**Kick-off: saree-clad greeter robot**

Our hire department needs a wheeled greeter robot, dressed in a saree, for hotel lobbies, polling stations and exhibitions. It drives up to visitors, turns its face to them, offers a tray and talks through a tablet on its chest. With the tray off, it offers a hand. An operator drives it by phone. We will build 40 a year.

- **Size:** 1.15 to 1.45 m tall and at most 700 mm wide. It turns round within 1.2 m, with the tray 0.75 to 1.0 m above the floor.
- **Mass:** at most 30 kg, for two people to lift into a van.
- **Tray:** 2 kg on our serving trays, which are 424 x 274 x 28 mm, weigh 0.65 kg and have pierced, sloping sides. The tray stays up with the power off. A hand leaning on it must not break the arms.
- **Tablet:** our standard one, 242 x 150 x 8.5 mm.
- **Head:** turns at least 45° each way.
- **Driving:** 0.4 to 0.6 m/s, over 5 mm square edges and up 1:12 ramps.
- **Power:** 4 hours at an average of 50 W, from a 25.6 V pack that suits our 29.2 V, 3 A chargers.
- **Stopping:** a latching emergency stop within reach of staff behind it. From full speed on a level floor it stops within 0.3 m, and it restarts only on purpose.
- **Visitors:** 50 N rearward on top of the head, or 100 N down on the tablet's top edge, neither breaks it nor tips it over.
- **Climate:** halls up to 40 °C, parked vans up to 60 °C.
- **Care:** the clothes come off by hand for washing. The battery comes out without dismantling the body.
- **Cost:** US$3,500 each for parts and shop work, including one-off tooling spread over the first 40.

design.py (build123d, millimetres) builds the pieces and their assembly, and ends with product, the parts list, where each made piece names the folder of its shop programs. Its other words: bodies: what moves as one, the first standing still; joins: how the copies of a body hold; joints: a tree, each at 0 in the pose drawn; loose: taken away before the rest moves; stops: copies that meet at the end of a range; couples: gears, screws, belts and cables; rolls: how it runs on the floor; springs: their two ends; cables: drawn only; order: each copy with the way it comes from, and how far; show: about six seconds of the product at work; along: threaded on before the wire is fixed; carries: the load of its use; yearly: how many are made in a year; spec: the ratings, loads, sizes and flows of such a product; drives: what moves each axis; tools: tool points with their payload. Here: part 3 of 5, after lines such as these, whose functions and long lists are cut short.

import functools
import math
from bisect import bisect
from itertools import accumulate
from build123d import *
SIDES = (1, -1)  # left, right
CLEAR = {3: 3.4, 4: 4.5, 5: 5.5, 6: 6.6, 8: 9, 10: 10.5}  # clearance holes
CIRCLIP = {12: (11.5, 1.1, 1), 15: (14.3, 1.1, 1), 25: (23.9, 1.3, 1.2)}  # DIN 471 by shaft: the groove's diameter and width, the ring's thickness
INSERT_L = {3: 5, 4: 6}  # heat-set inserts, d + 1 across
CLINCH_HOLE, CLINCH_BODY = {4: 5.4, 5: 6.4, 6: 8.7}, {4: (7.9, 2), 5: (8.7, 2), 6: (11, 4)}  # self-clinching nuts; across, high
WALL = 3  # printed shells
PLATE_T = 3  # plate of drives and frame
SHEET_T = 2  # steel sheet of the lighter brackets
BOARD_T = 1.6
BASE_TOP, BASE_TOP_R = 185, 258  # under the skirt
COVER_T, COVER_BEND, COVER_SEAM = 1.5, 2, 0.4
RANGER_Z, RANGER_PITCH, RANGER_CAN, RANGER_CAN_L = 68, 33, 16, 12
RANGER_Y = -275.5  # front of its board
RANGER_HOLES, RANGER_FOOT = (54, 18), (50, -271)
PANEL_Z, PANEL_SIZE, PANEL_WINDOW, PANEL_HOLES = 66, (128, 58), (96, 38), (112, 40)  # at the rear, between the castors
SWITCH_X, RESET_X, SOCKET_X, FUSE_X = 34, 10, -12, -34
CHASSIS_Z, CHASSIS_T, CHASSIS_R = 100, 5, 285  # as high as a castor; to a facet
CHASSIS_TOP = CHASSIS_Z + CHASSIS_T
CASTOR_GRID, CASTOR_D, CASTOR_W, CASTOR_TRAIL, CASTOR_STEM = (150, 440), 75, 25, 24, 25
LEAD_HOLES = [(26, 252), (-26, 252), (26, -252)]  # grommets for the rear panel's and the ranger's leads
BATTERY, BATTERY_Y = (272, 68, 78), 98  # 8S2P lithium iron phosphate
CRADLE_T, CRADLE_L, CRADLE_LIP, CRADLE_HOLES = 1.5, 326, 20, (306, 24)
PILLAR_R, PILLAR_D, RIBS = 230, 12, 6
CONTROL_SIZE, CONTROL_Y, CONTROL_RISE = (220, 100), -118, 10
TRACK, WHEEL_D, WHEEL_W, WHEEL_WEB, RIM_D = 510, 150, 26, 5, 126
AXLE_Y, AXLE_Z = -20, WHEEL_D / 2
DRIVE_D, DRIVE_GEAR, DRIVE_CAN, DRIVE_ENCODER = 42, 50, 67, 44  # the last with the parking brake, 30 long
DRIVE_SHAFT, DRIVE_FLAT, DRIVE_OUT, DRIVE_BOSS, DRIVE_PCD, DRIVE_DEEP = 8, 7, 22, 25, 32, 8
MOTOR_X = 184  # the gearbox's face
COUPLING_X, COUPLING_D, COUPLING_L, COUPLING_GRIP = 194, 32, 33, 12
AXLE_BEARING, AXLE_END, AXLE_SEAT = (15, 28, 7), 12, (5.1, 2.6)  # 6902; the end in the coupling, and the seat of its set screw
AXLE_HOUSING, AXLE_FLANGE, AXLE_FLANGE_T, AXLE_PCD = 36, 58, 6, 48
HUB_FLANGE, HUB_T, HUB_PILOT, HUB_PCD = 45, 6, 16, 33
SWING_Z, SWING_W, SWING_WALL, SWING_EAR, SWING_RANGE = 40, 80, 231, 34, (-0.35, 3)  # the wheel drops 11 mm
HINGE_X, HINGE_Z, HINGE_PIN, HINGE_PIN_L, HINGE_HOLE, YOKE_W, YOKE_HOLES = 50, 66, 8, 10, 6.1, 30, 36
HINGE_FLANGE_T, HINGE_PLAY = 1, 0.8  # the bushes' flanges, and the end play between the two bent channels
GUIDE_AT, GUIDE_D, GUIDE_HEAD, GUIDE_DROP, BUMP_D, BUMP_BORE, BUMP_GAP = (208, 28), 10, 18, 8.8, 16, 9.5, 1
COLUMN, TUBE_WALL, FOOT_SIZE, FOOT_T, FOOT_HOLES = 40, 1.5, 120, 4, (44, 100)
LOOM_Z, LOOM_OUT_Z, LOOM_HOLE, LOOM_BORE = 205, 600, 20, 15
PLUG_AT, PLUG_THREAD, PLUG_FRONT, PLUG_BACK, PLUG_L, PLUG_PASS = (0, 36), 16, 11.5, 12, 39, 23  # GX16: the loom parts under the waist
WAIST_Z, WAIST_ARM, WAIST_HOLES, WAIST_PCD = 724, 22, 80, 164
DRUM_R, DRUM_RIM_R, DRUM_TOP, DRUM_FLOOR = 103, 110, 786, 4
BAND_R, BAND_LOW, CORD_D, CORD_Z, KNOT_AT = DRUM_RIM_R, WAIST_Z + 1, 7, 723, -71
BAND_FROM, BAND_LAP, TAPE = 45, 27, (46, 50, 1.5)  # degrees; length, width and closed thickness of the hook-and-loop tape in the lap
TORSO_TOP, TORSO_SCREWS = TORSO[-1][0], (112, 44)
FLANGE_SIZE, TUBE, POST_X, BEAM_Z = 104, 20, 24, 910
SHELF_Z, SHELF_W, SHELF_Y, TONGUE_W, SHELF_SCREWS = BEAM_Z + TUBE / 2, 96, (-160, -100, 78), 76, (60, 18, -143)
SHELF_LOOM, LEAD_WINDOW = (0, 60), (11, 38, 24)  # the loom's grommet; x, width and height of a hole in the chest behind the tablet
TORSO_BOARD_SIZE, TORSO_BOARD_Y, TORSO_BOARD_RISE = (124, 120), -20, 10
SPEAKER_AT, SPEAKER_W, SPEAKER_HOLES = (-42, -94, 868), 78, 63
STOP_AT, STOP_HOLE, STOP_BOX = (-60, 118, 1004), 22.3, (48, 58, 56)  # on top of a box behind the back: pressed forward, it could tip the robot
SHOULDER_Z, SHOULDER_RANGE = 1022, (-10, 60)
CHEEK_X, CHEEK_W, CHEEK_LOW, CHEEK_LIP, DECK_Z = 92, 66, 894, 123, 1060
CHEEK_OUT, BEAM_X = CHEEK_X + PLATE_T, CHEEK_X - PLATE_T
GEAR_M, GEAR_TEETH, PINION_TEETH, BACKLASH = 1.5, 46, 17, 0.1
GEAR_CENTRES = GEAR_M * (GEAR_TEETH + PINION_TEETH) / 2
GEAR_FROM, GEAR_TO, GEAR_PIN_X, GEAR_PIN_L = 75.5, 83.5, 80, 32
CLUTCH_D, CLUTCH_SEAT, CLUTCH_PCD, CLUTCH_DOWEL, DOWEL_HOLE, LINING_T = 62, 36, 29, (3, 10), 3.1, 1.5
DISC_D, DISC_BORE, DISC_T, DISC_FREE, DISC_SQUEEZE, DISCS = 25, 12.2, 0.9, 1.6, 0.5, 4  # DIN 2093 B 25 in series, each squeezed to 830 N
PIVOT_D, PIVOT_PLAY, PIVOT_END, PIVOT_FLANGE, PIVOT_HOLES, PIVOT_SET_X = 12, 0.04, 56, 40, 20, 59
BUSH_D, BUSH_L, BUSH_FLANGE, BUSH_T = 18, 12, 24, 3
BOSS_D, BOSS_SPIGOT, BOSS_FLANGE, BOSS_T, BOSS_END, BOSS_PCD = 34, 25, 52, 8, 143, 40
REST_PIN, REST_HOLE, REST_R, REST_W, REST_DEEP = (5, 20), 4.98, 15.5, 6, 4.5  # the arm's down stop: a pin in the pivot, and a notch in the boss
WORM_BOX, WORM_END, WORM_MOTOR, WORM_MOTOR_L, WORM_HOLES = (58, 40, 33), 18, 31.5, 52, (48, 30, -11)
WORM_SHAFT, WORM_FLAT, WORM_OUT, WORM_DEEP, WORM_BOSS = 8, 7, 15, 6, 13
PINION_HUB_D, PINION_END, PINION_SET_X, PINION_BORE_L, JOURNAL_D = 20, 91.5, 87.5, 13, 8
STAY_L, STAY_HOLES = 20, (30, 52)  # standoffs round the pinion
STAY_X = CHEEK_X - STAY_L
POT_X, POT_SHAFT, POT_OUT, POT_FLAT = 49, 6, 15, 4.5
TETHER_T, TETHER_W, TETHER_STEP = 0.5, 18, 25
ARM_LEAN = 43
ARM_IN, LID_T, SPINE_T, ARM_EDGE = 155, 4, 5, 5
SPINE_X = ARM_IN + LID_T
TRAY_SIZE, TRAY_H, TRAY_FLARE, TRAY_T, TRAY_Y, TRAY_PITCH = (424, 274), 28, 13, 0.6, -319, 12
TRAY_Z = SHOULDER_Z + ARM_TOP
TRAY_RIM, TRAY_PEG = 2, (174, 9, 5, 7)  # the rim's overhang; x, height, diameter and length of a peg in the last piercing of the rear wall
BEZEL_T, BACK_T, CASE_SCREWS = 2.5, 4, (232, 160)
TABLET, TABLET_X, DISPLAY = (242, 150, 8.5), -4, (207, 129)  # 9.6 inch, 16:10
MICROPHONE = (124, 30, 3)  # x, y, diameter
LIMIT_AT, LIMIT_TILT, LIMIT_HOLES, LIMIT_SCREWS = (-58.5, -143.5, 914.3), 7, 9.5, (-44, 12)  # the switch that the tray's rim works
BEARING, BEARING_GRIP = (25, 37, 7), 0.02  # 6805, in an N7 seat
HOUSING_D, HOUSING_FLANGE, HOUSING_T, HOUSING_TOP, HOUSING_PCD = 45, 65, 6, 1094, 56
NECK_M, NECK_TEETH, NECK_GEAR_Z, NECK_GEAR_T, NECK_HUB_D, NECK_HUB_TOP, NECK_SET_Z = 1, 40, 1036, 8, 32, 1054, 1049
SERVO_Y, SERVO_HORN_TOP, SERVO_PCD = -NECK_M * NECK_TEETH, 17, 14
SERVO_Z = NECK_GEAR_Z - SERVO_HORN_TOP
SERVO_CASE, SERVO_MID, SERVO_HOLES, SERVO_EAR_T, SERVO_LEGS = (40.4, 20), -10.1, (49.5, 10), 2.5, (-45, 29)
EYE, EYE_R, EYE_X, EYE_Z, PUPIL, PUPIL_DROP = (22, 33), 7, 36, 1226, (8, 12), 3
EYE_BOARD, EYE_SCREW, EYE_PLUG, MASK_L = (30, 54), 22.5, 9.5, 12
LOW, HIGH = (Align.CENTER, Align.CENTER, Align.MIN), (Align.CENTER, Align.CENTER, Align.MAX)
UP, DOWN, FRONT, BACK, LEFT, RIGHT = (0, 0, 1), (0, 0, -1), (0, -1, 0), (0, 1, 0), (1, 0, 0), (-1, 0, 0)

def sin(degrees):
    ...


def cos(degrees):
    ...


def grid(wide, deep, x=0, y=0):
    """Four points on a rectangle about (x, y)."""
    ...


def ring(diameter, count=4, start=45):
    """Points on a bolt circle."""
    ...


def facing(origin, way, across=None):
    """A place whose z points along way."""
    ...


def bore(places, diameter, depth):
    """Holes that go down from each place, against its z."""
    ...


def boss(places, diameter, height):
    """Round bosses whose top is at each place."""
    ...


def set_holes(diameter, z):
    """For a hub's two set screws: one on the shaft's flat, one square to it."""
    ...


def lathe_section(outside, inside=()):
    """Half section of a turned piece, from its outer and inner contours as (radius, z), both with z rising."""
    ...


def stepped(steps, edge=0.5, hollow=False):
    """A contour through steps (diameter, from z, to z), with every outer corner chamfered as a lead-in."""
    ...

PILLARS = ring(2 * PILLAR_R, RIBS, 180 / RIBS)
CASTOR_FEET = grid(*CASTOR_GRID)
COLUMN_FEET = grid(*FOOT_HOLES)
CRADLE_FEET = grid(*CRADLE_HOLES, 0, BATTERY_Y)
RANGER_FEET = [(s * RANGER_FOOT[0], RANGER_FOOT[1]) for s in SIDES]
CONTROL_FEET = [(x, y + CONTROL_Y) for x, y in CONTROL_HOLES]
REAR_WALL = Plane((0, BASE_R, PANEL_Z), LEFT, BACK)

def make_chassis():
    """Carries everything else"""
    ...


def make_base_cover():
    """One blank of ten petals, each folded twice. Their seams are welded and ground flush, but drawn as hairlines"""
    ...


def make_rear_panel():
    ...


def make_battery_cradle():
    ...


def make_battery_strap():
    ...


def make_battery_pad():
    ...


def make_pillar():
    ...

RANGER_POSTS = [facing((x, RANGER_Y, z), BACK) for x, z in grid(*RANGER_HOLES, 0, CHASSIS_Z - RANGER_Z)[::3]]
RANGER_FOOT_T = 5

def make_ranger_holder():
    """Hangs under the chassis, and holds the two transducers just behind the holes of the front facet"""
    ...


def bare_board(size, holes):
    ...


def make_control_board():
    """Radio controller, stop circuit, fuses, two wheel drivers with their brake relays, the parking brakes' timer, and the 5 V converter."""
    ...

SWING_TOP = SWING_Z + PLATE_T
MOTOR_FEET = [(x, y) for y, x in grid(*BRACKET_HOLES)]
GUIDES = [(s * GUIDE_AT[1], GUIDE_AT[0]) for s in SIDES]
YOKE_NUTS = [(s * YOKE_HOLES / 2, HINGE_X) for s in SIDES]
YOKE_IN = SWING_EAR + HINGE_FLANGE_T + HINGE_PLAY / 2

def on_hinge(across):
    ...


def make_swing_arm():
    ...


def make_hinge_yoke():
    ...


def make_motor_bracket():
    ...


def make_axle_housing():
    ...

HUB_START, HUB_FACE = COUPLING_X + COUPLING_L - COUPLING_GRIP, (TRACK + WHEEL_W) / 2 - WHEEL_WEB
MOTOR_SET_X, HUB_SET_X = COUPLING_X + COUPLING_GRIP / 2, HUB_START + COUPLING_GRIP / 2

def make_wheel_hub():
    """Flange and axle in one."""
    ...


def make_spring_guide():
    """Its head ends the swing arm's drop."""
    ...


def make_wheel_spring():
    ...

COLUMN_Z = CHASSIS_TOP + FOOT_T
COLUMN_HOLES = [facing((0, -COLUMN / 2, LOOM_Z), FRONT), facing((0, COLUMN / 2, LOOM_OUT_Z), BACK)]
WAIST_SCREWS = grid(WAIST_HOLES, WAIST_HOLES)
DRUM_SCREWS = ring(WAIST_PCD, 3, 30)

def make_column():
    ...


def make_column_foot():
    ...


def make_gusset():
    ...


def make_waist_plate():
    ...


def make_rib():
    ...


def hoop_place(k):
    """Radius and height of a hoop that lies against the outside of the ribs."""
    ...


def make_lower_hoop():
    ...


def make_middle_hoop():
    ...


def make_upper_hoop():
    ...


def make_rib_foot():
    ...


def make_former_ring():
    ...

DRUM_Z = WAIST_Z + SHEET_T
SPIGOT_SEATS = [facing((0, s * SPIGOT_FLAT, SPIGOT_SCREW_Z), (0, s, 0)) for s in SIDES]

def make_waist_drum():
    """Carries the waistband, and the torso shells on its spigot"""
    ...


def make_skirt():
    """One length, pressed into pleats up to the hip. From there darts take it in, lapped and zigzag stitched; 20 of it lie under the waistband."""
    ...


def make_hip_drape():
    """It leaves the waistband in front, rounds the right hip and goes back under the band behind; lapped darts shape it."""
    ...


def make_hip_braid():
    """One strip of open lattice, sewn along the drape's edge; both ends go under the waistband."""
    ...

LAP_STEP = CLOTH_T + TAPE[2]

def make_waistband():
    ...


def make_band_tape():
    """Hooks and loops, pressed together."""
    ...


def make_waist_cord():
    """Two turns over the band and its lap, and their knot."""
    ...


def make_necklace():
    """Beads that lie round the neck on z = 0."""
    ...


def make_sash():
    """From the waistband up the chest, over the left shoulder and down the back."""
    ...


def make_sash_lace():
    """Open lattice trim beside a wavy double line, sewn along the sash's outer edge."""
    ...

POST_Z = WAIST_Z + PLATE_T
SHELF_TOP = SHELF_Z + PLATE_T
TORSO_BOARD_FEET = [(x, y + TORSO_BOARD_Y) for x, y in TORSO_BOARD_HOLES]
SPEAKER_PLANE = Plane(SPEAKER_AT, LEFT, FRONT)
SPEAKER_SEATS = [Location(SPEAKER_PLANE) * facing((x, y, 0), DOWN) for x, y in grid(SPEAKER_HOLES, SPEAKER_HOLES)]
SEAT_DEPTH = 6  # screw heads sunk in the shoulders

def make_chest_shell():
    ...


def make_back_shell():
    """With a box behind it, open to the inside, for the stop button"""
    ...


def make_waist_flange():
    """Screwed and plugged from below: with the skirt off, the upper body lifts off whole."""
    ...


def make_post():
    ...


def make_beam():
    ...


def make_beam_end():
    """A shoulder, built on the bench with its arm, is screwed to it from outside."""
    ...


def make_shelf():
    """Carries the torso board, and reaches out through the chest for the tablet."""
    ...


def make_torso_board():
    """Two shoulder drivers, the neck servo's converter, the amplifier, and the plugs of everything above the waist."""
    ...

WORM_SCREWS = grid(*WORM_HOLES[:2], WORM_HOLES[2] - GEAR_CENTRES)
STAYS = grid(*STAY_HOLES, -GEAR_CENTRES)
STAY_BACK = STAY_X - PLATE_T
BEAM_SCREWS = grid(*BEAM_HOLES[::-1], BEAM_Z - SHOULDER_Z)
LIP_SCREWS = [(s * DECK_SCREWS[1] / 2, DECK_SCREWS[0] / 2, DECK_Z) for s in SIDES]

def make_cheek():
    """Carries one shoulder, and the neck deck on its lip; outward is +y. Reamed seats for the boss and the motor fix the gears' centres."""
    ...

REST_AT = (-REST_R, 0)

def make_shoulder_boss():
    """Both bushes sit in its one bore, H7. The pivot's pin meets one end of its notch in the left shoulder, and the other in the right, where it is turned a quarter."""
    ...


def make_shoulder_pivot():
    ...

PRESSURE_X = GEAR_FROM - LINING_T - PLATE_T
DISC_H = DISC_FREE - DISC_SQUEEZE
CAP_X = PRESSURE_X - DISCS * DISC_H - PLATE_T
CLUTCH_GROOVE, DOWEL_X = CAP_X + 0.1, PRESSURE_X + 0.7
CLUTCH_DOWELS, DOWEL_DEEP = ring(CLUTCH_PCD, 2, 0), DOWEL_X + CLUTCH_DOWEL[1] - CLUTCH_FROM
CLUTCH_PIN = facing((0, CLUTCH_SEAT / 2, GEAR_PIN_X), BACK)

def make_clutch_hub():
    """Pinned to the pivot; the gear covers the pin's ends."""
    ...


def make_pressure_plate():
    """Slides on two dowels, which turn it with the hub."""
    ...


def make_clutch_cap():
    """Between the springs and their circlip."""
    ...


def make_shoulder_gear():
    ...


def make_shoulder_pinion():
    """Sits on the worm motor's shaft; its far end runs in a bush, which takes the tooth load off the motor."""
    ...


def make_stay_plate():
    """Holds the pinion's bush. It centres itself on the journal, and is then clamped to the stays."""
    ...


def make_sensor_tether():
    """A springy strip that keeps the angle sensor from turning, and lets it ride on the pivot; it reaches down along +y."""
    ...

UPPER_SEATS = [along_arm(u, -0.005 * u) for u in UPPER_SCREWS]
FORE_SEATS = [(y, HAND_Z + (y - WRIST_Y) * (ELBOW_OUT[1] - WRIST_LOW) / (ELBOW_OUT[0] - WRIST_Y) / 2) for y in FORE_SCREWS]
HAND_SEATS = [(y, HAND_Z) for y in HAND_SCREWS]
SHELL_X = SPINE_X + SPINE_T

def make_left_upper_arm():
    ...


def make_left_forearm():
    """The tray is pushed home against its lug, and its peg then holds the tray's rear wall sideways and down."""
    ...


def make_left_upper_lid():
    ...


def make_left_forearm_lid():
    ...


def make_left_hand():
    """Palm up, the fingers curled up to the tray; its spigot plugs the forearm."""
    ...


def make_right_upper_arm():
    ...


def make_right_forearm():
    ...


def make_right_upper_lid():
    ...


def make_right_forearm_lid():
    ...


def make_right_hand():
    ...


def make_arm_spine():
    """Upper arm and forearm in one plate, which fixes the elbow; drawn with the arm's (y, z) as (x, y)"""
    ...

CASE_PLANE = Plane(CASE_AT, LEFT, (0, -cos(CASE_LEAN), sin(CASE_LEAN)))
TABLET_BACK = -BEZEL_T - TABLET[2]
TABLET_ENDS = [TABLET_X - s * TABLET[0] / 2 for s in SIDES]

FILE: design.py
def make_eye_board():
    """Six red lamps round the pupil."""
    return bare_board(EYE_BOARD, [(0, s * EYE_SCREW) for s in SIDES])


# ---------------------------------------------------------------- bought parts

HEADS = {"ISO4762": {3: (5.5, 3, 2.5), 4: (7, 4, 3), 5: (8.5, 5, 4), 6: (10, 6, 5), 8: (13, 8, 6)}, "ISO7380": {4: (7.6, 2.2, 2.5), 5: (9.5, 2.75, 3), 6: (10.5, 3.3, 4), 8: (14, 4.4, 5)}, "ISO7045": {3: (5.6, 2.4, 0)}, "TAPPING": {2.2: (4.2, 1.8, 0), 2.9: (5.5, 2.4, 0), 3.5: (6.6, 2.9, 0)}}  # across, high, key


def make_screw(name):
    """By its name, such as ISO4762 M4x10; the origin is under the head."""
    kind, size = name.split()
    d, length = map(float, size.lstrip("M").split("x"))
    tip = [(0.1 * d, -length), (d / 2, 0.8 * d - length)] if kind == "TAPPING" else [(0.38 * d, -length), (d / 2, 0.12 * d - length)]
    if kind == "ISO4026":
        head, high, key = [(d / 2, 0)], 0, d / 2
    elif kind == "ISO10642":
        head, high, key = [(d / 2, -0.62 * d), (1.12 * d, 0)], 0, 0.62 * d
    else:
        across, high, key = HEADS[kind][d]
        head = [(d / 2, 0), (across / 2, 0)] + ([(across / 2, 0.9 * high), (0.45 * across, high)] if kind == "ISO4762" else [(across / 2, 0.2 * high), (0.42 * across, 0.65 * high), (0.27 * across, high)])
    with BuildPart() as screw:
        revolve(lathe_section(tip + head), Axis.Z)
        with BuildSketch(Plane.XY.offset(high)):
            if key:
                RegularPolygon(key / 2, 6, major_radius=False)
            else:
                Rectangle(d, 0.25 * d)
                Rectangle(0.25 * d, d)
        extrude(amount=-0.42 * d, mode=Mode.SUBTRACT)
    return screw.part


def make_nut(d, across, high, collar=0):
    with BuildPart() as nut:
        with BuildSketch():
            RegularPolygon(across / 2, 6, major_radius=False)
        extrude(amount=high)
        if collar:  # nylon insert
            Cylinder(0.46 * across, collar, align=LOW)
        Hole(d / 2)
    return nut.part


def make_sleeve(inner, outer, low, high):
    """Inserts, bearing rings and the like."""
    with BuildPart() as sleeve:
        revolve(lathe_section([(outer / 2, low), (outer / 2, high)], [(inner / 2, low), (inner / 2, high)]), Axis.Z)
    return sleeve.part


def make_flanged(inner, outer, length, flange, thick):
    """Bushes, clinch nuts and the like: the flange stands on z = 0."""
    with BuildPart() as bush:
        Cylinder(flange / 2, thick, align=LOW)
        Cylinder(outer / 2, length - thick, align=HIGH)
        Hole(inner / 2)
    return bush.part


def make_insert(d):
    return make_sleeve(d, d + 1, -INSERT_L[d], 0)


def make_clinch_nut(d):
    across, high = CLINCH_BODY[d]
    return make_flanged(d, CLINCH_HOLE[d], high + 0.9, across, high)


def make_shoulder_screw():
    """ISO 7379; its shoulder stands on z = 0."""
    with BuildPart() as pin:
        revolve(lathe_section(stepped([(6, -11, 0), (HINGE_PIN - 0.04, 0, HINGE_PIN_L), (13, HINGE_PIN_L, HINGE_PIN_L + 5.5)], 0.2)), Axis.Z)
        with BuildSketch(Plane.XY.offset(HINGE_PIN_L + 5.5)):
            RegularPolygon(2, 6, major_radius=False)
        extrude(amount=-3.3, mode=Mode.SUBTRACT)
    return pin.part


def make_plain_bush():
    return make_flanged(8, 10, 5.5, 15, HINGE_FLANGE_T)


def make_standoff(d, across, length, stud=6):
    """The stud points down from z = 0; without one, both ends are tapped."""
    with BuildPart() as standoff:
        with BuildSketch():
            RegularPolygon(across / 2, 6, major_radius=False, rotation=0 if stud else 30)
        extrude(amount=length)
        if stud:
            Cylinder(d / 2, stud, align=HIGH)
        else:
            bore([facing((0, 0, 0), DOWN)], d, 2.5 * d)
        bore([(0, 0, length)], d, 2.5 * d)
    return standoff.part


def make_grommet(hole, inner, panel, lip=2.5):
    with BuildPart() as grommet:
        revolve(lathe_section([(hole / 2 + lip, -panel - 2), (hole / 2 + lip, -panel), (hole / 2, -panel), (hole / 2, 0), (hole / 2 + lip, 0), (hole / 2 + lip, 2)], stepped([(inner, -panel - 2, 2)], hollow=True)), Axis.Z)
    return grommet.part


def make_dowel(d, length, edge=0.4):
    with BuildPart() as pin:
        revolve(lathe_section(stepped([(d, 0, length)], edge)), Axis.Z)
    return pin.part


def make_spring_pin():
    with BuildPart() as pin:
        revolve(lathe_section(stepped([(4, -GEAR_PIN_L, 0)], 0.4), [(1.2, -GEAR_PIN_L), (1.2, 0)]), Axis.Z)
        Box(0.5, 4, GEAR_PIN_L, align=(Align.CENTER, Align.MAX, Align.MAX), mode=Mode.SUBTRACT)
    return pin.part


def make_disc_spring():
    """As fitted, DISC_SQUEEZE lower than it is when free; its outer edge stands on z = 0."""
    inner, outer, high = DISC_BORE / 2, DISC_D / 2, DISC_H
    with BuildPart() as disc:
        with BuildSketch(Plane.XZ):
            Polygon((outer, 0), (outer, DISC_T), (inner + 1, high), (inner, high), (inner, high - DISC_T), (outer - 1, 0), align=None)
        revolve(axis=Axis.Z)
    return disc.part


def make_circlip(shaft):
    """It hangs from z = 0."""
    groove, _, thick = CIRCLIP[shaft]
    r, lug = groove / 2, 0.1 * shaft + 2.2
    with BuildPart() as clip:
        with BuildSketch():
            with Locations((0, 0.12 * lug)):
                Circle(r + 0.45 * lug)
            with Locations((0, -r - 0.25 * lug)):
                RectangleRounded(2.6 * lug, 1.1 * lug, 1)
            Circle(r, mode=Mode.SUBTRACT)
            Rectangle(0.9 * lug, 2 * r, align=(Align.CENTER, Align.MAX), mode=Mode.SUBTRACT)
            with Locations(*[(s * 0.87 * lug, -r - 0.35 * lug) for s in SIDES]):
                Circle(0.22 * lug, mode=Mode.SUBTRACT)
        extrude(amount=-thick)
    return clip.part


def flatted_shaft(d, flat, low, high, flat_length):
    with BuildPart() as shaft:
        revolve(lathe_section(stepped([(d, low, high)], 0.4)), Axis.Z)
        with Locations((flat, 0, high)):
            Box(d, d, flat_length, align=HIGH, mode=Mode.SUBTRACT)
    return shaft.part

def make_wheel_motor():
    """Planetary gearbox, motor, parking brake and encoder; the gearbox's face lies on z = 0."""
    can = -DRIVE_GEAR - DRIVE_CAN
    with BuildPart() as motor:
        revolve(lathe_section(stepped([(DRIVE_D - 4, can - DRIVE_ENCODER, can), (DRIVE_D - 0.2, can, -DRIVE_GEAR - 0.5), (DRIVE_D - 2, -DRIVE_GEAR - 0.5, -DRIVE_GEAR), (DRIVE_D, -DRIVE_GEAR, 0), (DRIVE_BOSS, 0, 2.5)], 0.2)), Axis.Z)
        with Locations((10, 0, can - DRIVE_ENCODER)):
            Box(5, 19, 4, align=HIGH)  # eight-way plug
        bore([(x, y, 0) for x, y in ring(DRIVE_PCD)], 4, DRIVE_DEEP)
        bore([(0, 0, 2.5)], DRIVE_SHAFT + 0.2, DRIVE_DEEP + 2.5)
    return motor.part


def make_wheel_motor_shaft():
    return flatted_shaft(DRIVE_SHAFT, DRIVE_FLAT, -DRIVE_DEEP, DRIVE_OUT, 16)


COUPLING_SCREWS = [(place, (COUPLING_D - shaft) / 2) for x, shaft in ((MOTOR_SET_X, DRIVE_SHAFT), (HUB_SET_X, AXLE_END)) for place in set_holes(COUPLING_D, x)]


def make_coupling():
    """Its two hubs and the sliding disc between them are drawn as one"""
    disc, end = COUPLING_X + COUPLING_GRIP, COUPLING_X + COUPLING_L
    with BuildPart() as coupling:
        revolve(lathe_section(stepped([(COUPLING_D, COUPLING_X, disc), (COUPLING_D - 2, disc, HUB_START), (COUPLING_D, HUB_START, end)], 0.3), stepped([(DRIVE_SHAFT + 0.02, COUPLING_X, disc), (AXLE_END, disc, end)], 0.3, hollow=True)), Axis.Z)
        bore([place for place, _ in COUPLING_SCREWS], 5, COUPLING_D / 2)
    return coupling.part


WHEEL_FROM = (TRACK - WHEEL_W) / 2


def make_wheel_rim():
    r, face = RIM_D / 2, HUB_FACE + WHEEL_WEB
    with BuildPart() as rim:
        revolve(lathe_section([(r - 4, HUB_FACE), (r - 4, WHEEL_FROM), (r, WHEEL_FROM), (r, WHEEL_FROM + WHEEL_W), (r - 4, WHEEL_FROM + WHEEL_W), (r - 4, face)], [(HUB_PILOT / 2, HUB_FACE), (HUB_PILOT / 2, face)]), Axis.Z)
        bore([(x, y, face) for x, y in ring(HUB_PCD)], CLEAR[5], WHEEL_WEB)
        bore([(x, y, face) for x, y in ring(80, 6, 0)], 24, WHEEL_WEB)
    return rim.part


def make_tyre():
    with BuildPart() as tyre:
        add(make_sleeve(RIM_D, WHEEL_D, WHEEL_FROM, WHEEL_FROM + WHEEL_W))
        fillet(tyre.edges().filter_by(GeomType.CIRCLE).group_by(SortBy.RADIUS)[-1], 5)
    return tyre.part


CASTOR_HEAD, CASTOR_CUP, CASTOR_T, CASTOR_KING, CASTOR_HUB, CASTOR_AXLE = 44, 5, 2.5, 12, 29, 8
CASTOR_CENTRE = (0, CASTOR_TRAIL, CASTOR_D / 2 - CHASSIS_Z)


def make_castor_head():
    """Stem, upper race and king pin; it seats on z = 0."""
    rivet = -CASTOR_CUP - CASTOR_T - 0.4
    with BuildPart() as head:
        revolve(lathe_section(stepped([(CASTOR_KING + 5, rivet - 2, rivet), (CASTOR_KING, rivet, -CASTOR_CUP), (CASTOR_HEAD, -CASTOR_CUP, 0), (10, 0, CASTOR_STEM)])), Axis.Z)
    return head.part


def make_castor_fork():
    crown, (_, y, z), half = -CASTOR_CUP - 0.2, CASTOR_CENTRE, 0.35 * CASTOR_HEAD
    with BuildPart() as fork:
        with BuildSketch(Plane.YZ):
            Polygon((-half, crown), (-half, crown - CASTOR_T), (y - 7, z - 9), (y + 6, z - 9), (y + 10, z), (half, crown), align=None)
        extrude(amount=CASTOR_HUB / 2 + CASTOR_T, both=True)
        with Locations((0, 0, crown - CASTOR_T)):
            Box(CASTOR_HUB, 2 * CASTOR_D, CHASSIS_Z, align=HIGH, mode=Mode.SUBTRACT)
        boss([(0, 0, crown)], CASTOR_HEAD, CASTOR_T)  # lower race
        bore([(0, 0, 0)], CASTOR_KING + 0.2, 20)
        with Locations(facing(CASTOR_CENTRE, LEFT)):
            Cylinder(CASTOR_AXLE / 2, CASTOR_HUB + 2)
        boss([facing((s * (CASTOR_HUB / 2 + CASTOR_T + 3), y, z), (s, 0, 0)) for s in SIDES], 13, 3)  # the axle's heads
    return fork.part


def make_castor_wheel():
    with BuildPart() as wheel:
        with Locations(facing(CASTOR_CENTRE, LEFT)):
            Cylinder(CASTOR_D / 2, CASTOR_W)
        fillet(wheel.edges().filter_by(GeomType.CIRCLE), 5)
        bore([facing((s * CASTOR_W / 2, *CASTOR_CENTRE[1:]), (s, 0, 0)) for s in SIDES], 55, 6)
        with Locations(facing(CASTOR_CENTRE, LEFT)):
            Cylinder(9, CASTOR_HUB - 0.4)
            Cylinder(CASTOR_AXLE / 2 + 0.1, CASTOR_HUB, mode=Mode.SUBTRACT)
    return wheel.part


BATTERY_PLUG, XT60 = (-100, 28), (16, 8, 16)  # its socket, with the plug in it


def make_battery():
    with BuildPart() as pack:
        Box(*BATTERY, align=LOW)
        fillet(pack.edges(), 4)
        with Locations((*BATTERY_PLUG, BATTERY[2])):
            Box(*XT60, align=LOW)
    return pack.part


def make_ranger():
    """Its board's front lies on z = 0."""
    with BuildPart() as ranger:
        with BuildSketch():
            RectangleRounded(RANGER_HOLES[0] + 6, RANGER_HOLES[1] + 6, 2)
            with GridLocations(*RANGER_HOLES, 2, 2):
                Circle(1.6, mode=Mode.SUBTRACT)
        extrude(amount=-BOARD_T)
        boss([(s * RANGER_PITCH / 2, 0, RANGER_CAN_L) for s in SIDES], RANGER_CAN, RANGER_CAN_L)
        bore([(s * RANGER_PITCH / 2, 0, RANGER_CAN_L) for s in SIDES], RANGER_CAN - 3, 1)
        with Locations((0, 8, -BOARD_T)):
            Box(12, 5, 5, align=HIGH)  # plug
    return ranger.part


def make_switch_body():
    with BuildPart() as switch:
        revolve(lathe_section([(11.35, -17), (11.35, 0), (13, 0), (13, 1.2), (12, 2.2)]), Axis.Z)
        with BuildSketch(Plane.XZ):  # sprung wings
            for s in SIDES:
                Polygon((s * 10, -0.8), (s * 11.4, -0.8), (s * 11.5, -SHEET_T), (s * 12.2, -2.9), (s * 11.1, -16), (s * 10, -16), align=None)
        extrude(amount=2.5, both=True)
        Sphere(9.8, mode=Mode.SUBTRACT)
        with Locations((0, -3.5, -17), (0, 3.5, -17)):
            Box(6.3, 0.8, 8, align=HIGH)
    return switch.part


def make_switch_rocker():
    with BuildPart() as rocker:
        Sphere(9.6)
        with Locations(Location((0, 0, 3), (10, 0, 0))):
            Box(30, 30, 10, align=LOW, mode=Mode.SUBTRACT)
    return rocker.part


def panel_socket(flange, proud, depth, mouth):
    """M12 x 1 neck, with two solder tags."""
    with BuildPart() as socket:
        revolve(lathe_section(stepped([(12, -depth, 0), (flange, 0, proud)], 0.3)), Axis.Z)
        bore([(0, 0, proud)], mouth, 0.7 * proud + (mouth > 5) * 8)
        with Locations((0, -3, -depth), (0, 3, -depth)):
            Box(2.2, 0.4, 4.5, align=HIGH)
    return socket.part


def make_charge_socket():
    return panel_socket(13.8, 2, 14, 6.3)


def make_fuse_holder():
    return panel_socket(15, 8, 26, 3)


def make_waist_socket():
    """Its flange lies behind z = 0; the pins are left out"""
    with BuildPart() as socket:
        revolve(lathe_section(stepped([(9, -PLUG_BACK, -7.5), (PLUG_THREAD, -7.5, -2.5), (19, -2.5, 0), (PLUG_THREAD, 0, PLUG_FRONT)], 0.3)), Axis.Z)
        bore([(0, 0, PLUG_FRONT)], 13.2, PLUG_FRONT - 0.5)
    return socket.part


def make_waist_plug():
    """As it sits in its socket; body, screwed ring and cable clamp are drawn as one"""
    ring_from, end = PLUG_FRONT - 6, PLUG_L + 1
    with BuildPart() as plug:
        revolve(lathe_section([(9.5, ring_from), (9.5, 15), (8.5, 15), (8.5, end - 11), (5.5, end - 8), (5.5, end)]), Axis.Z)
        bore([(0, 0, PLUG_FRONT)], PLUG_THREAD, PLUG_FRONT)
        boss([(0, 0, PLUG_FRONT)], 12.9, PLUG_FRONT - 1)
        with Locations((0, 0, end - 3.5)):
            Box(17, 5, 5)
    return plug.part


def make_reset_body():
    with BuildPart() as button:
        revolve(lathe_section(stepped([(10, -18, -12), (12, -12, 0), (14, 0, 1.5)], 0.3)), Axis.Z)
        bore([(0, 0, 1.5)], 9.2, 4.1)
        with Locations((-2.5, 0, -18), (2.5, 0, -18)):
            Box(0.5, 2.2, 5, align=HIGH)  # tags
    return button.part


def make_reset_cap():
    with BuildPart() as cap:
        revolve(lathe_section(stepped([(9, -1, 1.8)], 0.25)), Axis.Z)
    return cap.part


LIMIT_CASE, LIMIT_TOP, LIMIT_HINGE, LIMIT_LEVER, LIMIT_TABS = (19.8, 10.2, 6.4), 7.3, (8.6, 7.6, 3.2), (70, 0.3, 3.6), (-8, -0.8, 8)


def make_limit_switch():
    """Its broad side lies on z = 0, its lever is at +y."""
    with BuildPart() as case:
        with Locations((0, LIMIT_TOP, 0)):
            Box(*LIMIT_CASE, align=(Align.CENTER, Align.MAX, Align.MIN))
        with Locations(*[(x, LIMIT_TOP - LIMIT_CASE[1], LIMIT_HINGE[2]) for x in LIMIT_TABS]):
            Box(0.5, 7.5, 2.8, align=(Align.CENTER, Align.MAX, Align.CENTER))
        with Locations(LIMIT_HINGE):
            Cylinder(0.65, LIMIT_LEVER[2] + 0.2, mode=Mode.SUBTRACT)
        bore([(s * LIMIT_HOLES / 2, 0, LIMIT_CASE[2]) for s in SIDES], 2.35, LIMIT_CASE[2])
    return case.part


def make_limit_lever():
    with BuildPart() as lever:
        with Locations(Location(LIMIT_HINGE, (0, 0, -LIMIT_TILT))):
            Cylinder(0.6, LIMIT_LEVER[2])
            Box(*LIMIT_LEVER, align=(Align.MAX, Align.CENTER, Align.CENTER))
    return lever.part


def make_stop_body():
    with BuildPart() as button:
        revolve(lathe_section(stepped([(22, -13, 0), (29.5, 0, 11)])), Axis.Z)
        bore([(0, 0, 11)], 18.3, 6)
    return button.part


def make_stop_head():
    with BuildPart() as head:
        boss([(0, 0, 39)], 40, 19)
        fillet(head.edges().group_by(Axis.Z)[-1], 9)
        boss([(0, 0, 20)], 18, 10)
    return head.part


def make_stop_contacts():
    with BuildPart() as contacts:
        with Locations((0, 0, -13)):
            Box(29.5, 29.5, 6, align=HIGH)
            Box(38, 9.7, 34, align=HIGH)
    return contacts.part


SPEAKER_TAG = (5, 36, -16)


def make_speaker():
    """Frame, cone and magnet; the flange's front lies on z = 0."""
    with BuildPart() as speaker:
        with BuildSketch():
            Circle(SPEAKER_W / 2)
            with GridLocations(SPEAKER_HOLES, SPEAKER_HOLES, 2, 2):
                Circle(7)
                Circle(2, mode=Mode.SUBTRACT)
        extrude(amount=-2)
        revolve(lathe_section([(25, -36), (25, -22), (28, -22), (35.5, -2)]), Axis.Z)
        revolve(lathe_section([(5, -12), (10, -16), (33, 0)]), Axis.Z, mode=Mode.SUBTRACT)
        with Locations(*[(s * SPEAKER_TAG[0], SPEAKER_TAG[1], SPEAKER_TAG[2]) for s in SIDES]):
            Box(2.8, 10, 0.6, align=(Align.CENTER, Align.MAX, Align.CENTER))  # tags
    return speaker.part


def make_worm_motor():
    """Its mounting face lies on z = 0, the motor runs to -x."""
    long, wide, high = WORM_BOX
    with BuildPart() as motor:
        with BuildSketch():
            with Locations((WORM_END - long / 2, 0)):
                RectangleRounded(long, wide, 3)
        extrude(amount=-high)
        boss([(0, 0, 1)], WORM_BOSS - 0.03, 1)
        boss([facing((WORM_END - long - WORM_MOTOR_L, 0, -high / 2), RIGHT)], WORM_MOTOR, WORM_MOTOR_L)
        with Locations(*[(WORM_END - long - WORM_MOTOR_L - 4, s * 10, -high / 2) for s in SIDES]):
            Box(8, 0.5, 2.8)  # tags
        bore([(0, 0, 1)], WORM_SHAFT + 0.1, high + 1)
        bore([(x, y, 0) for x, y in grid(*WORM_HOLES)], 4, WORM_DEEP)
    return motor.part


def make_worm_shaft():
    return flatted_shaft(WORM_SHAFT, WORM_FLAT, -WORM_BOX[2], WORM_OUT, 12)


def make_sensor():
    """Potentiometer; its face lies on z = 0."""
    with BuildPart() as pot:
        revolve(lathe_section(stepped([(16, -9, 0), (7, 0, 6)], 0.3)), Axis.Z)
        with Locations((-11, 0, -2)):
            Box(10, 14, 1.6)
        bore([(0, 0, 6)], POT_SHAFT + 0.1, 10)
    return pot.part


def make_sensor_shaft():
    return flatted_shaft(POT_SHAFT, POT_FLAT, -4, POT_OUT, 8)


def make_servo():
    """The ears' underside lies on z = 0."""
    with BuildPart() as servo:
        with Locations((SERVO_MID, 0, 10)):
            Box(*SERVO_CASE, 36.7, align=HIGH)
        fillet(servo.edges().filter_by(Axis.Z), 1)
        with BuildSketch():
            with Locations((SERVO_MID, 0)):
                RectangleRounded(54.5, SERVO_CASE[1], 1.6)
                with GridLocations(*SERVO_HOLES, 2, 2):
                    Circle(2.1, mode=Mode.SUBTRACT)
        extrude(amount=SERVO_EAR_T)
        boss([(0, 0, 11.6)], 13, 1.6)
        bore([(0, 0, 11.6)], 6.1, 2)
    return servo.part


def make_servo_horn():
    """The 25-tooth output with its round aluminium horn."""
    with BuildPart() as horn:
        revolve(lathe_section([(2.95, 9.6), (2.95, 12), (10, 12), (10, SERVO_HORN_TOP), (3.45, SERVO_HORN_TOP), (3.45, SERVO_HORN_TOP + 2)]), Axis.Z)
        bore([(x, y, SERVO_HORN_TOP) for x, y in ring(SERVO_PCD)], 3, 5)
    return horn.part


def make_tablet():
    with BuildPart() as tablet:
        with BuildSketch(Plane.XY.offset(TABLET_BACK)):
            with Locations((TABLET_X, 0)):
                RectangleRounded(*TABLET[:2], 9)
        extrude(amount=TABLET[2])
        fillet(tablet.faces().sort_by(Axis.Z)[0].edges(), 3)
        bore([facing((TABLET_ENDS[1], MICROPHONE[1], -BEZEL_T - 3), LEFT)], 1.2, 2)  # microphone
    return tablet.part


def make_screen():
    with BuildPart() as screen:
        with Locations((TABLET_X, 0, -BEZEL_T)):
            Box(*DISPLAY, 0.5, align=LOW)
    return screen.part


def make_tray():
    """Pressed and pierced table ware, with a beaded rim that runs out into a lip at each corner."""
    (wide, deep), lean = TRAY_SIZE, TRAY_FLARE / TRAY_H
    with BuildPart() as tray:
        for inset, mode in ((0, Mode.ADD), (TRAY_T, Mode.SUBTRACT)):
            for z in (inset, TRAY_H):
                shrink = (TRAY_H - z) * lean + inset + TRAY_RIM
                with BuildSketch(Plane.XY.offset(z)):
                    RectangleRounded(wide - 2 * shrink, deep - 2 * shrink, 30 - shrink)
            loft(ruled=True, mode=mode)
        with BuildSketch(Plane.XY.offset(TRAY_H)):
            RectangleRounded(wide, deep, 12)
            RectangleRounded(wide - 8, deep - 8, 26, mode=Mode.SUBTRACT)
        extrude(amount=-2)
        for plane, long, reach in ((Plane.XZ, wide, deep), (Plane.YZ, deep, wide)):
            count = int((long - 60) / TRAY_PITCH)
            with BuildSketch(plane):
                with Locations((0, 11)):
                    with GridLocations(TRAY_PITCH, 0, count, 1):
                        SlotOverall(11, 7, rotation=90)
                with Locations((0, 21)):
                    with GridLocations(TRAY_PITCH, 0, count - 1, 1):
                        Circle(3.2)
            extrude(amount=reach, both=True, mode=Mode.SUBTRACT)
    return tray.part


# ---------------------------------------------------------------- where everything sits

# All set screws, and the screws of wheels, motors, arms and neck drive, go in with medium thread lock, except those that enter or
# clamp ABS, which it cracks: the arm shells', servo, cradle, collar and spindle screws go in dry.
SCREWS = {
    "Bracket screw": "ISO4762 M5x10", "Wheel motor screw": "ISO7380 M4x10", "Hub set screw": "ISO4026 M5x10", "Wheel screw": "ISO4762 M5x10",
    "Axle screw": "ISO4762 M4x8", "Yoke screw": "ISO4762 M6x16", "Guide screw": "ISO7380 M5x16", "Strap screw": "ISO4762 M5x12",
    "Column bolt": "ISO7380 M8x20", "Control board screw": "ISO7045 M3x6", "Holder screw": "ISO4762 M4x12", "Ranger screw": "TAPPING 2.9x9.5",
    "Pillar screw": "ISO7380 M5x16", "Cover screw": "ISO7380 M5x16", "Panel screw": "ISO7380 M4x8", "Drum screw": "ISO7380 M5x12",
    "Waist screw": "ISO4762 M6x12", "Boss screw": "ISO7380 M5x10", "Shoulder motor screw": "ISO7380 M4x8", "Pinion set screw": "ISO4026 M4x8",
    "Stay screw": "ISO7380 M4x8", "Sensor set screw": "ISO4026 M3x4", "Pivot screw": "ISO7380 M5x12", "Arm screw": "ISO10642 M4x16",
    "Torso board screw": "ISO7045 M3x6", "Deck screw": "ISO7380 M5x8", "Housing screw": "ISO4762 M4x8", "Neck gear screw": "ISO4762 M4x10",
    "Servo screw": "TAPPING 3.5x9.5", "Horn screw": "ISO7045 M3x12", "Cradle screw": "TAPPING 3.5x13", "Collar screw": "TAPPING 3.5x13",
    "Spindle screw": "ISO4762 M4x16", "Frame screw": "TAPPING 3.5x16", "Eye screw": "TAPPING 2.9x9.5", "Head screw": "ISO4762 M3x12",
    "Ear screw": "TAPPING 2.9x9.5", "Speaker screw": "TAPPING 3.5x9.5", "Shell screw": "ISO4762 M4x12", "Spigot screw": "ISO7380 M4x10",
    "Mount screw": "ISO10642 M4x10", "Case screw": "ISO7045 M3x10", "Shelf screw": "ISO7380 M5x10", "Cheek screw": "ISO7380 M4x8", "Beam screw": "ISO4762 M5x10",
    "Limit screw": "TAPPING 2.2x13", "Limit holder screw": "TAPPING 2.9x9.5",
}


@functools.cache
def screw(name):
    return make_screw(SCREWS[name])


def up(points, z):
    return [Pos(x, y, z) for x, y in points]


def down(points, z):
    return [facing((x, y, z), DOWN) for x, y in points]


def within(frames, places):
    return [frame * place for frame in frames for place in places]


def lifted(places, z):
    return within(places, [Pos(0, 0, z)])


def set_screws(z, shaft, flat, length):
    """The first stands on the shaft's flat, the second on its round."""
    return [facing((flat - shaft / 2 + length, 0, z), LEFT), facing((0, shaft / 2 + length, z), BACK)]


HERE = Location()
ON_CHASSIS = Pos(0, 0, CHASSIS_TOP)
OUTWARD = [Rot(0, 0, -90 * s) for s in SIDES]  # turns +y to the left and to the right
DRIVES = within([Pos(0, AXLE_Y, 0)], OUTWARD)
AXLES = [facing((0, AXLE_Y, AXLE_Z), (s, 0, 0)) for s in SIDES]
GEARBOXES = lifted(AXLES, MOTOR_X)
AXLE_BEARINGS = within(AXLES, up([(0, 0)], SWING_WALL) + up([(0, 0)], TRACK / 2 - AXLE_BEARING[2]))
SPRINGS = within(DRIVES, up(GUIDES, 0))
CASTORS = up(CASTOR_FEET, CHASSIS_Z)
UNDER_CHASSIS = Location((0, 0, CHASSIS_Z), (0, 180, 0))
BATTERY_AT = Pos(0, BATTERY_Y, CHASSIS_TOP + CRADLE_T)
CONTROL_Z, TORSO_BOARD_Z = CHASSIS_TOP + CONTROL_RISE, SHELF_TOP + TORSO_BOARD_RISE
REAR = Location(REAR_WALL)
GUSSETS = [facing((-s * PLATE_T / 2, s * COLUMN / 2, COLUMN_Z), (s, 0, 0), (0, s, 0)) for s in SIDES]
ROUND_SKIRT = [Rot(0, 0, 360 * (k + 0.5) / RIBS) for k in range(RIBS)]
BAND = Pos(0, 0, BAND_LOW) * Rot(0, 0, BAND_FROM)
SHOULDERS = [facing((0, 0, SHOULDER_Z), (s, 0, 0)) for s in SIDES]
PINIONS = within(SHOULDERS, [Location((-GEAR_CENTRES, 0, 0), (0, 0, 180 / PINION_TEETH))])
WORMS = [Pos(-GEAR_CENTRES, 0, 0) * facing((0, 0, CHEEK_OUT), DOWN)]
DISC_STACK = [Pos(0, 0, PRESSURE_X - (k + 1) * DISC_H) if k % 2 else facing((0, 0, PRESSURE_X - k * DISC_H), DOWN) for k in range(DISCS)]
ARMS = Pos(0, 0, SHOULDER_Z)
UPPER_ARMS = ARMS * Rot(90 - ARM_LEAN, 0, 0)
ARM_SEATS = UPPER_SEATS + FORE_SEATS + HAND_SEATS
WAIST_SOCKET = facing((*PLUG_AT, POST_Z), DOWN)
STOP = facing(STOP_AT, UP)
SERVO = Pos(0, SERVO_Y, SERVO_Z)
HORN = Location((0, SERVO_Y, 0), (0, 0, 180 / NECK_TEETH))
NECK_BEARINGS = up([(0, 0)], DECK_Z) + up([(0, 0)], HOUSING_TOP - BEARING[2])
CASE = Location(CASE_PLANE)


def on_arms(x):
    """The screw places of both arms, facing the body."""
    return [facing((s * x, y, SHOULDER_Z + z), (-s, 0, 0)) for s in SIDES for y, z in ARM_SEATS]


def eyes(y):
    return [facing((s * EYE_X, y, EYE_Z), FRONT) for s in SIDES]


if __name__ == "__main__":
    assembly = Compound(children=[
        Pos(0, 0, CHASSIS_Z) * make_chassis(),  # Chassis-1
        *[p * make_clinch_nut(5) for p in down(CRADLE_FEET, CHASSIS_Z)],  # Strap nut
        *[p * make_clinch_nut(4) for p in up(RANGER_FEET, CHASSIS_TOP)],  # Holder nut
        *[p * make_grommet(LOOM_HOLE, LOOM_BORE, CHASSIS_T, 1) for p in up(LEAD_HOLES, CHASSIS_TOP)],  # Chassis grommet
        *[p * make_castor_head() for p in CASTORS],  # Castor head
        *[p * make_castor_fork() for p in CASTORS],  # Castor fork
        *[p * make_castor_wheel() for p in CASTORS],  # Castor wheel
        *[p * make_nut(10, 16, 8.4, 11.4) for p in lifted(CASTORS, CHASSIS_T)],  # Castor nut

        *[p * make_hinge_yoke() for p in DRIVES],  # Hinge yoke
        *[p * make_clinch_nut(6) for p in within(DRIVES, down(YOKE_NUTS, CHASSIS_Z - PLATE_T))],  # Yoke nut
        *[p * screw("Yoke screw") for p in within(DRIVES, up(YOKE_NUTS, COLUMN_Z))],  # Yoke screw
        *[p * make_plain_bush() for p in within(DRIVES, within(on_hinge(YOKE_IN), down([(0, 0)], 0)))],  # Hinge bush
        *[p * make_shoulder_screw() for p in within(DRIVES, on_hinge(SWING_EAR))],  # Hinge screw
        *[p * make_nut(6, 10, 5.2, 7) for p in within(DRIVES, within(on_hinge(SWING_EAR), down([(0, 0)], -PLATE_T)))],  # Hinge nut
        *[p * make_swing_arm() for p in DRIVES],  # Swing arm
        *[p * make_clinch_nut(5) for p in within(DRIVES, down(MOTOR_FEET, SWING_Z))],  # Bracket nut
        *[p * make_spring_guide() for p in SPRINGS],  # Spring guide
        *[p * screw("Guide screw") for p in lifted(SPRINGS, CHASSIS_TOP)],  # Guide screw
        *[p * make_sleeve(BUMP_BORE, BUMP_D, SWING_TOP + BUMP_GAP, CHASSIS_Z) for p in SPRINGS],  # Bump sleeve
        *[p * make_wheel_spring() for p in lifted(SPRINGS, SWING_TOP)],  # Wheel spring
        *[p * make_motor_bracket() for p in DRIVES],  # Motor bracket
        *[p * screw("Bracket screw") for p in within(DRIVES, up(MOTOR_FEET, SWING_TOP + PLATE_T))],  # Bracket screw
        *[p * make_wheel_motor() for p in GEARBOXES],  # Wheel motor
        *[p * make_wheel_motor_shaft() for p in GEARBOXES],  # Wheel motor shaft
        *[p * screw("Wheel motor screw") for p in within(GEARBOXES, up(ring(DRIVE_PCD), PLATE_T))],  # Wheel motor screw
        *[p * make_coupling() for p in AXLES],  # Coupling
        *[p * screw("Hub set screw") for p in within(AXLES, set_screws(MOTOR_SET_X, DRIVE_SHAFT, DRIVE_FLAT, 10) + set_screws(HUB_SET_X, AXLE_END, AXLE_END - AXLE_SEAT[1] - 0.4, 10))],  # Hub set screw
        *[p * make_axle_housing() for p in AXLES],  # Axle housing
        *[p * screw("Axle screw") for p in within(AXLES, down(ring(AXLE_PCD), SWING_WALL))],  # Axle screw
        *[p * make_sleeve(19.6, AXLE_BEARING[1], 0, AXLE_BEARING[2]) for p in AXLE_BEARINGS],  # Wheel bearing outer
        *[p * make_sleeve(AXLE_BEARING[0], 19.2, 0, AXLE_BEARING[2]) for p in AXLE_BEARINGS],  # Wheel bearing inner
        *[p * make_wheel_hub() for p in AXLES],  # Wheel hub
        *[p * make_circlip(AXLE_BEARING[0]) for p in lifted(AXLES, SWING_WALL)],  # Hub circlip
        *[p * make_wheel_rim() for p in AXLES],  # Wheel rim
        *[p * make_tyre() for p in AXLES],  # Tyre
        *[p * screw("Wheel screw") for p in within(AXLES, up(ring(HUB_PCD), HUB_FACE + WHEEL_WEB))],  # Wheel screw

        Pos(0, BATTERY_Y, CHASSIS_TOP) * make_battery_cradle(),  # Battery cradle-1
        BATTERY_AT * make_battery(),  # Battery-1
        BATTERY_AT * Pos(0, 0, BATTERY[2]) * make_battery_pad(),  # Battery pad-1
        BATTERY_AT * Rot(0, 0, 90) * make_battery_strap(),  # Battery strap-1
        *[p * screw("Strap screw") for p in up(CRADLE_FEET, CHASSIS_TOP + 2 * CRADLE_T)],  # Strap screw
        *[p * make_standoff(3, 5.5, CONTROL_RISE) for p in up(CONTROL_FEET, CHASSIS_TOP)],  # Control standoff
        Pos(0, CONTROL_Y, CONTROL_Z) * make_control_board(),  # Control board-1
        *[p * screw("Control board screw") for p in up(CONTROL_FEET, CONTROL_Z + BOARD_T)],  # Control board screw
        UNDER_CHASSIS * make_ranger_holder(),  # Ranger holder-1
        *[p * screw("Holder screw") for p in down(RANGER_FEET, CHASSIS_Z - RANGER_FOOT_T)],  # Holder screw
        facing((0, RANGER_Y, RANGER_Z), FRONT) * make_ranger(),  # Ultrasonic ranger-1
        *[UNDER_CHASSIS * p * screw("Ranger screw") for p in lifted(RANGER_POSTS, BOARD_T)],  # Ranger screw
        *[p * make_pillar() for p in up(PILLARS, CHASSIS_TOP)],  # Pillar
        *[p * screw("Pillar screw") for p in down(PILLARS, CHASSIS_Z)],  # Pillar screw
        HERE * make_base_cover(),  # Base cover-1
        *[p * screw("Cover screw") for p in up(PILLARS, BASE_TOP + PLATE_T)],  # Cover screw
        *[REAR * p * make_clinch_nut(4) for p in down(grid(*PANEL_HOLES), -COVER_T)],  # Cover nut
        REAR * make_rear_panel(),  # Rear panel-1
        *[REAR * p * screw("Panel screw") for p in up(grid(*PANEL_HOLES), SHEET_T)],  # Panel screw
        REAR * Pos(SWITCH_X, 0, SHEET_T) * make_switch_body(),  # Main switch-1
        REAR * Pos(SWITCH_X, 0, SHEET_T) * make_switch_rocker(),  # Switch rocker-1
        REAR * Pos(RESET_X, 0, SHEET_T) * make_reset_body(),  # Reset button-1
        REAR * Pos(RESET_X, 0, SHEET_T) * make_reset_cap(),  # Reset cap-1
        REAR * facing((RESET_X, 0, 0), DOWN) * make_nut(12, 14, 3),  # Reset nut-1
        REAR * Pos(SOCKET_X, 0, SHEET_T) * make_charge_socket(),  # Charge socket-1
        REAR * Pos(FUSE_X, 0, SHEET_T) * make_fuse_holder(),  # Fuse holder-1
        *[REAR * p * make_nut(12, 14, 4.3) for p in down([(SOCKET_X, 0), (FUSE_X, 0)], 0)],  # Panel nut

        ON_CHASSIS * make_column_foot(),  # Column foot-1
        Pos(0, 0, COLUMN_Z) * make_column(),  # Column-1
        *[p * make_gusset() for p in GUSSETS],  # Gusset
        Pos(0, 0, WAIST_Z - PLATE_T) * make_waist_plate(),  # Waist plate-1
        *[p * make_clinch_nut(5) for p in down(DRUM_SCREWS, WAIST_Z - PLATE_T)],  # Drum nut
        *[p * make_grommet(LOOM_HOLE, LOOM_BORE, TUBE_WALL) for p in COLUMN_HOLES],  # Column grommet
        *[p * screw("Column bolt") for p in down(COLUMN_FEET, CHASSIS_Z)],  # Column bolt
        *[p * make_nut(8, 13, 6.8, 9.2) for p in up(COLUMN_FEET, COLUMN_Z)],  # Column nut
        *[p * make_rib() for p in ROUND_SKIRT],  # Rib
        *[p * Pos(PILLAR_R, 0, BASE_TOP) * make_rib_foot() for p in ROUND_SKIRT],  # Rib foot
        Pos(0, 0, hoop_place(0)[1]) * make_lower_hoop(),  # Lower hoop-1
        Pos(0, 0, hoop_place(1)[1]) * make_middle_hoop(),  # Middle hoop-1
        Pos(0, 0, hoop_place(2)[1]) * make_upper_hoop(),  # Upper hoop-1
        Pos(0, 0, WAIST_Z) * make_former_ring(),  # Former ring-1
        HERE * make_waist_drum(),  # Waist drum-1
        *[p * make_insert(4) for p in SPIGOT_SEATS],  # Drum insert
        *[p * screw("Drum screw") for p in up(DRUM_SCREWS, DRUM_Z + DRUM_FLOOR)],  # Drum screw

        make_skirt(),  # Skirt-1
        make_hip_drape(),  # Hip drape-1
        make_hip_braid(),  # Hip braid-1
        BAND * make_waistband(),  # Waistband-1
        BAND * Pos(0, 0, (DRUM_TOP - BAND_LOW) / 2) * Rot(0, 0, BAND_LAP / 2) * make_band_tape(),  # Band tape-1
        Pos(LAP_STEP / 2 * cos(BAND_FROM), LAP_STEP / 2 * sin(BAND_FROM), CORD_Z) * make_waist_cord(),  # Waist cord-1
        HERE * make_sash(),  # Sash-1
        HERE * make_sash_lace(),  # Sash lace-1

        Pos(0, 0, TORSO_TOP) * make_necklace(),  # Necklace-1

        Pos(0, 0, WAIST_Z) * make_waist_flange(),  # Waist flange-1
        *[p * make_clinch_nut(6) for p in up(WAIST_SCREWS, POST_Z)],  # Waist nut
        *[p * screw("Waist screw") for p in down(WAIST_SCREWS, WAIST_Z - PLATE_T)],  # Waist screw
        WAIST_SOCKET * make_waist_socket(),  # Waist socket-1
        WAIST_SOCKET * Pos(0, 0, PLATE_T) * make_nut(PLUG_THREAD, 18, 2),  # Socket nut-1
        WAIST_SOCKET * make_waist_plug(),  # Waist plug-1
        *[Pos(s * POST_X, 0, POST_Z) * make_post() for s in SIDES],  # Post
        facing((-BEAM_X, 0, BEAM_Z), LEFT) * make_beam(),  # Beam-1
        *[facing((s * BEAM_X, 0, BEAM_Z), (s, 0, 0)) * make_beam_end() for s in SIDES],  # Beam end
        *[p * make_clinch_nut(5) for p in within(SHOULDERS, down(BEAM_SCREWS, BEAM_X))],  # Beam nut
        *[p * screw("Beam screw") for p in within(SHOULDERS, up(BEAM_SCREWS, CHEEK_OUT))],  # Beam screw
        Pos(0, 0, SHELF_Z) * make_shelf(),  # Shelf-1
        Pos(*SHELF_LOOM, SHELF_TOP) * make_grommet(LOOM_HOLE, LOOM_BORE, PLATE_T, 1.5),  # Loom grommet-1
        *[p * make_cheek() for p in OUTWARD],  # Cheek
        *[p * make_clinch_nut(5) for p in within(OUTWARD, down([place[:2] for place in LIP_SCREWS], DECK_Z - PLATE_T))],  # Cheek nut
        *[p * make_standoff(3, 5.5, TORSO_BOARD_RISE) for p in up(TORSO_BOARD_FEET, SHELF_TOP)],  # Torso standoff
        Pos(0, TORSO_BOARD_Y, TORSO_BOARD_Z) * make_torso_board(),  # Torso board-1
        *[p * screw("Torso board screw") for p in up(TORSO_BOARD_FEET, TORSO_BOARD_Z + BOARD_T)],  # Torso board screw
        HERE * make_chest_shell(),  # Chest shell-1
        HERE * make_back_shell(),  # Back shell-1
        *[p * screw("Shell screw") for p in up(grid(*TORSO_SCREWS), TORSO_TOP - SEAT_DEPTH)],  # Shell screw
        *[p * screw("Spigot screw") for p in lifted(SPIGOT_SEATS, 4)],  # Spigot screw
        Location(SPEAKER_PLANE) * make_speaker(),  # Loudspeaker-1
        *[p * screw("Speaker screw") for p in lifted(SPEAKER_SEATS, 2)],  # Speaker screw
        STOP * make_stop_body(),  # Stop button-1
        STOP * make_stop_head(),  # Stop head-1
        STOP * make_sleeve(22, 29, -WALL - 6, -WALL),  # Stop nut-1
        STOP * make_stop_contacts(),  # Stop contacts-1

        *[p * Rot(0, 0, 90 * k) * make_shoulder_boss() for k, p in enumerate(SHOULDERS)],  # Shoulder boss
        *[p * screw("Boss screw") for p in within(SHOULDERS, down(ring(BOSS_PCD), CHEEK_X))],  # Boss screw
        *[p * make_flanged(PIVOT_D, BUSH_D, BUSH_L, BUSH_FLANGE, BUSH_T) for p in within(SHOULDERS, down([(0, 0)], CHEEK_X) + up([(0, 0)], BOSS_END))],  # Shoulder bush
        *[p * make_worm_motor() for p in within(SHOULDERS, WORMS)],  # Shoulder motor
        *[p * make_worm_shaft() for p in within(PINIONS, down([(0, 0)], CHEEK_OUT))],  # Shoulder motor shaft
        *[p * screw("Shoulder motor screw") for p in within(SHOULDERS, down(WORM_SCREWS, CHEEK_X))],  # Shoulder motor screw
        *[p * make_shoulder_pinion() for p in PINIONS],  # Shoulder pinion
        *[p * screw("Pinion set screw") for p in within(PINIONS, set_screws(PINION_SET_X, WORM_SHAFT, WORM_FLAT, 8))],  # Pinion set screw
        *[p * make_shoulder_pivot() for p in SHOULDERS],  # Shoulder pivot
        *[p * make_dowel(*REST_PIN) for p in within(SHOULDERS, down([REST_AT], SPINE_X))],  # Shoulder stop pin
        *[p * make_clutch_hub() for p in SHOULDERS],  # Clutch hub
        *[p * CLUTCH_PIN * Pos(0, 0, (GEAR_PIN_L - CLUTCH_SEAT) / 2) * make_spring_pin() for p in SHOULDERS],  # Spring pin
        *[p * make_dowel(*CLUTCH_DOWEL) for p in within(SHOULDERS, up(CLUTCH_DOWELS, DOWEL_X))],  # Clutch dowel
        *[p * make_sleeve(CLUTCH_SEAT + 0.2, CLUTCH_D, 0, LINING_T) for p in within(SHOULDERS, up([(0, 0)], GEAR_TO) + down([(0, 0)], GEAR_FROM))],  # Clutch lining
        *[p * make_shoulder_gear() for p in SHOULDERS],  # Shoulder gear
        *[p * make_pressure_plate() for p in lifted(SHOULDERS, PRESSURE_X)],  # Pressure plate
        *[p * make_disc_spring() for p in within(SHOULDERS, DISC_STACK)],  # Disc spring
        *[p * make_clutch_cap() for p in lifted(SHOULDERS, CAP_X)],  # Clutch cap
        *[p * make_circlip(PIVOT_D) for p in lifted(SHOULDERS, CAP_X)],  # Clutch circlip
        *[p * make_standoff(4, 7, STAY_L, stud=0) for p in within(SHOULDERS, down(STAYS, CHEEK_X))],  # Stay
        *[p * screw("Cheek screw") for p in within(SHOULDERS, up(STAYS, CHEEK_OUT))],  # Cheek screw
        *[p * make_stay_plate() for p in lifted(SHOULDERS, STAY_BACK)],  # Stay plate
        *[p * screw("Stay screw") for p in within(SHOULDERS, down(STAYS[:2], STAY_BACK) + down(STAYS[2:], STAY_BACK - TETHER_T))],  # Stay screw
        *[p * make_plain_bush() for p in lifted(PINIONS, STAY_X)],  # Pinion bush
        *[p * Rot(0, 0, 90) * make_sensor_tether() for p in SHOULDERS],  # Sensor tether
        *[p * make_sensor() for p in lifted(SHOULDERS, POT_X)],  # Angle sensor
        *[p * make_sensor_shaft() for p in lifted(SHOULDERS, POT_X)],  # Sensor shaft
        *[p * make_nut(7, 10, 2) for p in lifted(SHOULDERS, POT_X + TETHER_T)],  # Sensor nut
        *[p * screw("Sensor set screw") for p in within(SHOULDERS, set_screws(PIVOT_SET_X, POT_SHAFT, POT_FLAT, 4)[:1])],  # Sensor set screw

        *[facing((x, 0, SHOULDER_Z), LEFT, BACK) * make_arm_spine() for x in (SPINE_X, -SHELL_X)],  # Arm spine
        *[p * screw("Pivot screw") for p in within(SHOULDERS, up(grid(PIVOT_HOLES, PIVOT_HOLES), SHELL_X))],  # Pivot screw
        UPPER_ARMS * make_left_upper_arm(),  # Left upper arm-1
        ARMS * make_left_forearm(),  # Left forearm-1
        UPPER_ARMS * make_left_upper_lid(),  # Left upper lid-1
        ARMS * make_left_forearm_lid(),  # Left forearm lid-1
        ARMS * make_left_hand(),  # Left hand-1
        UPPER_ARMS * make_right_upper_arm(),  # Right upper arm-1
        ARMS * make_right_forearm(),  # Right forearm-1
        UPPER_ARMS * make_right_upper_lid(),  # Right upper lid-1
        ARMS * make_right_forearm_lid(),  # Right forearm lid-1
        ARMS * make_right_hand(),  # Right hand-1
        *[p * make_insert(4) for p in on_arms(SHELL_X)],  # Arm insert
        *[p * screw("Arm screw") for p in on_arms(ARM_IN)],  # Arm screw
        Pos(0, TRAY_Y, TRAY_Z) * make_tray(),  # Tray-1
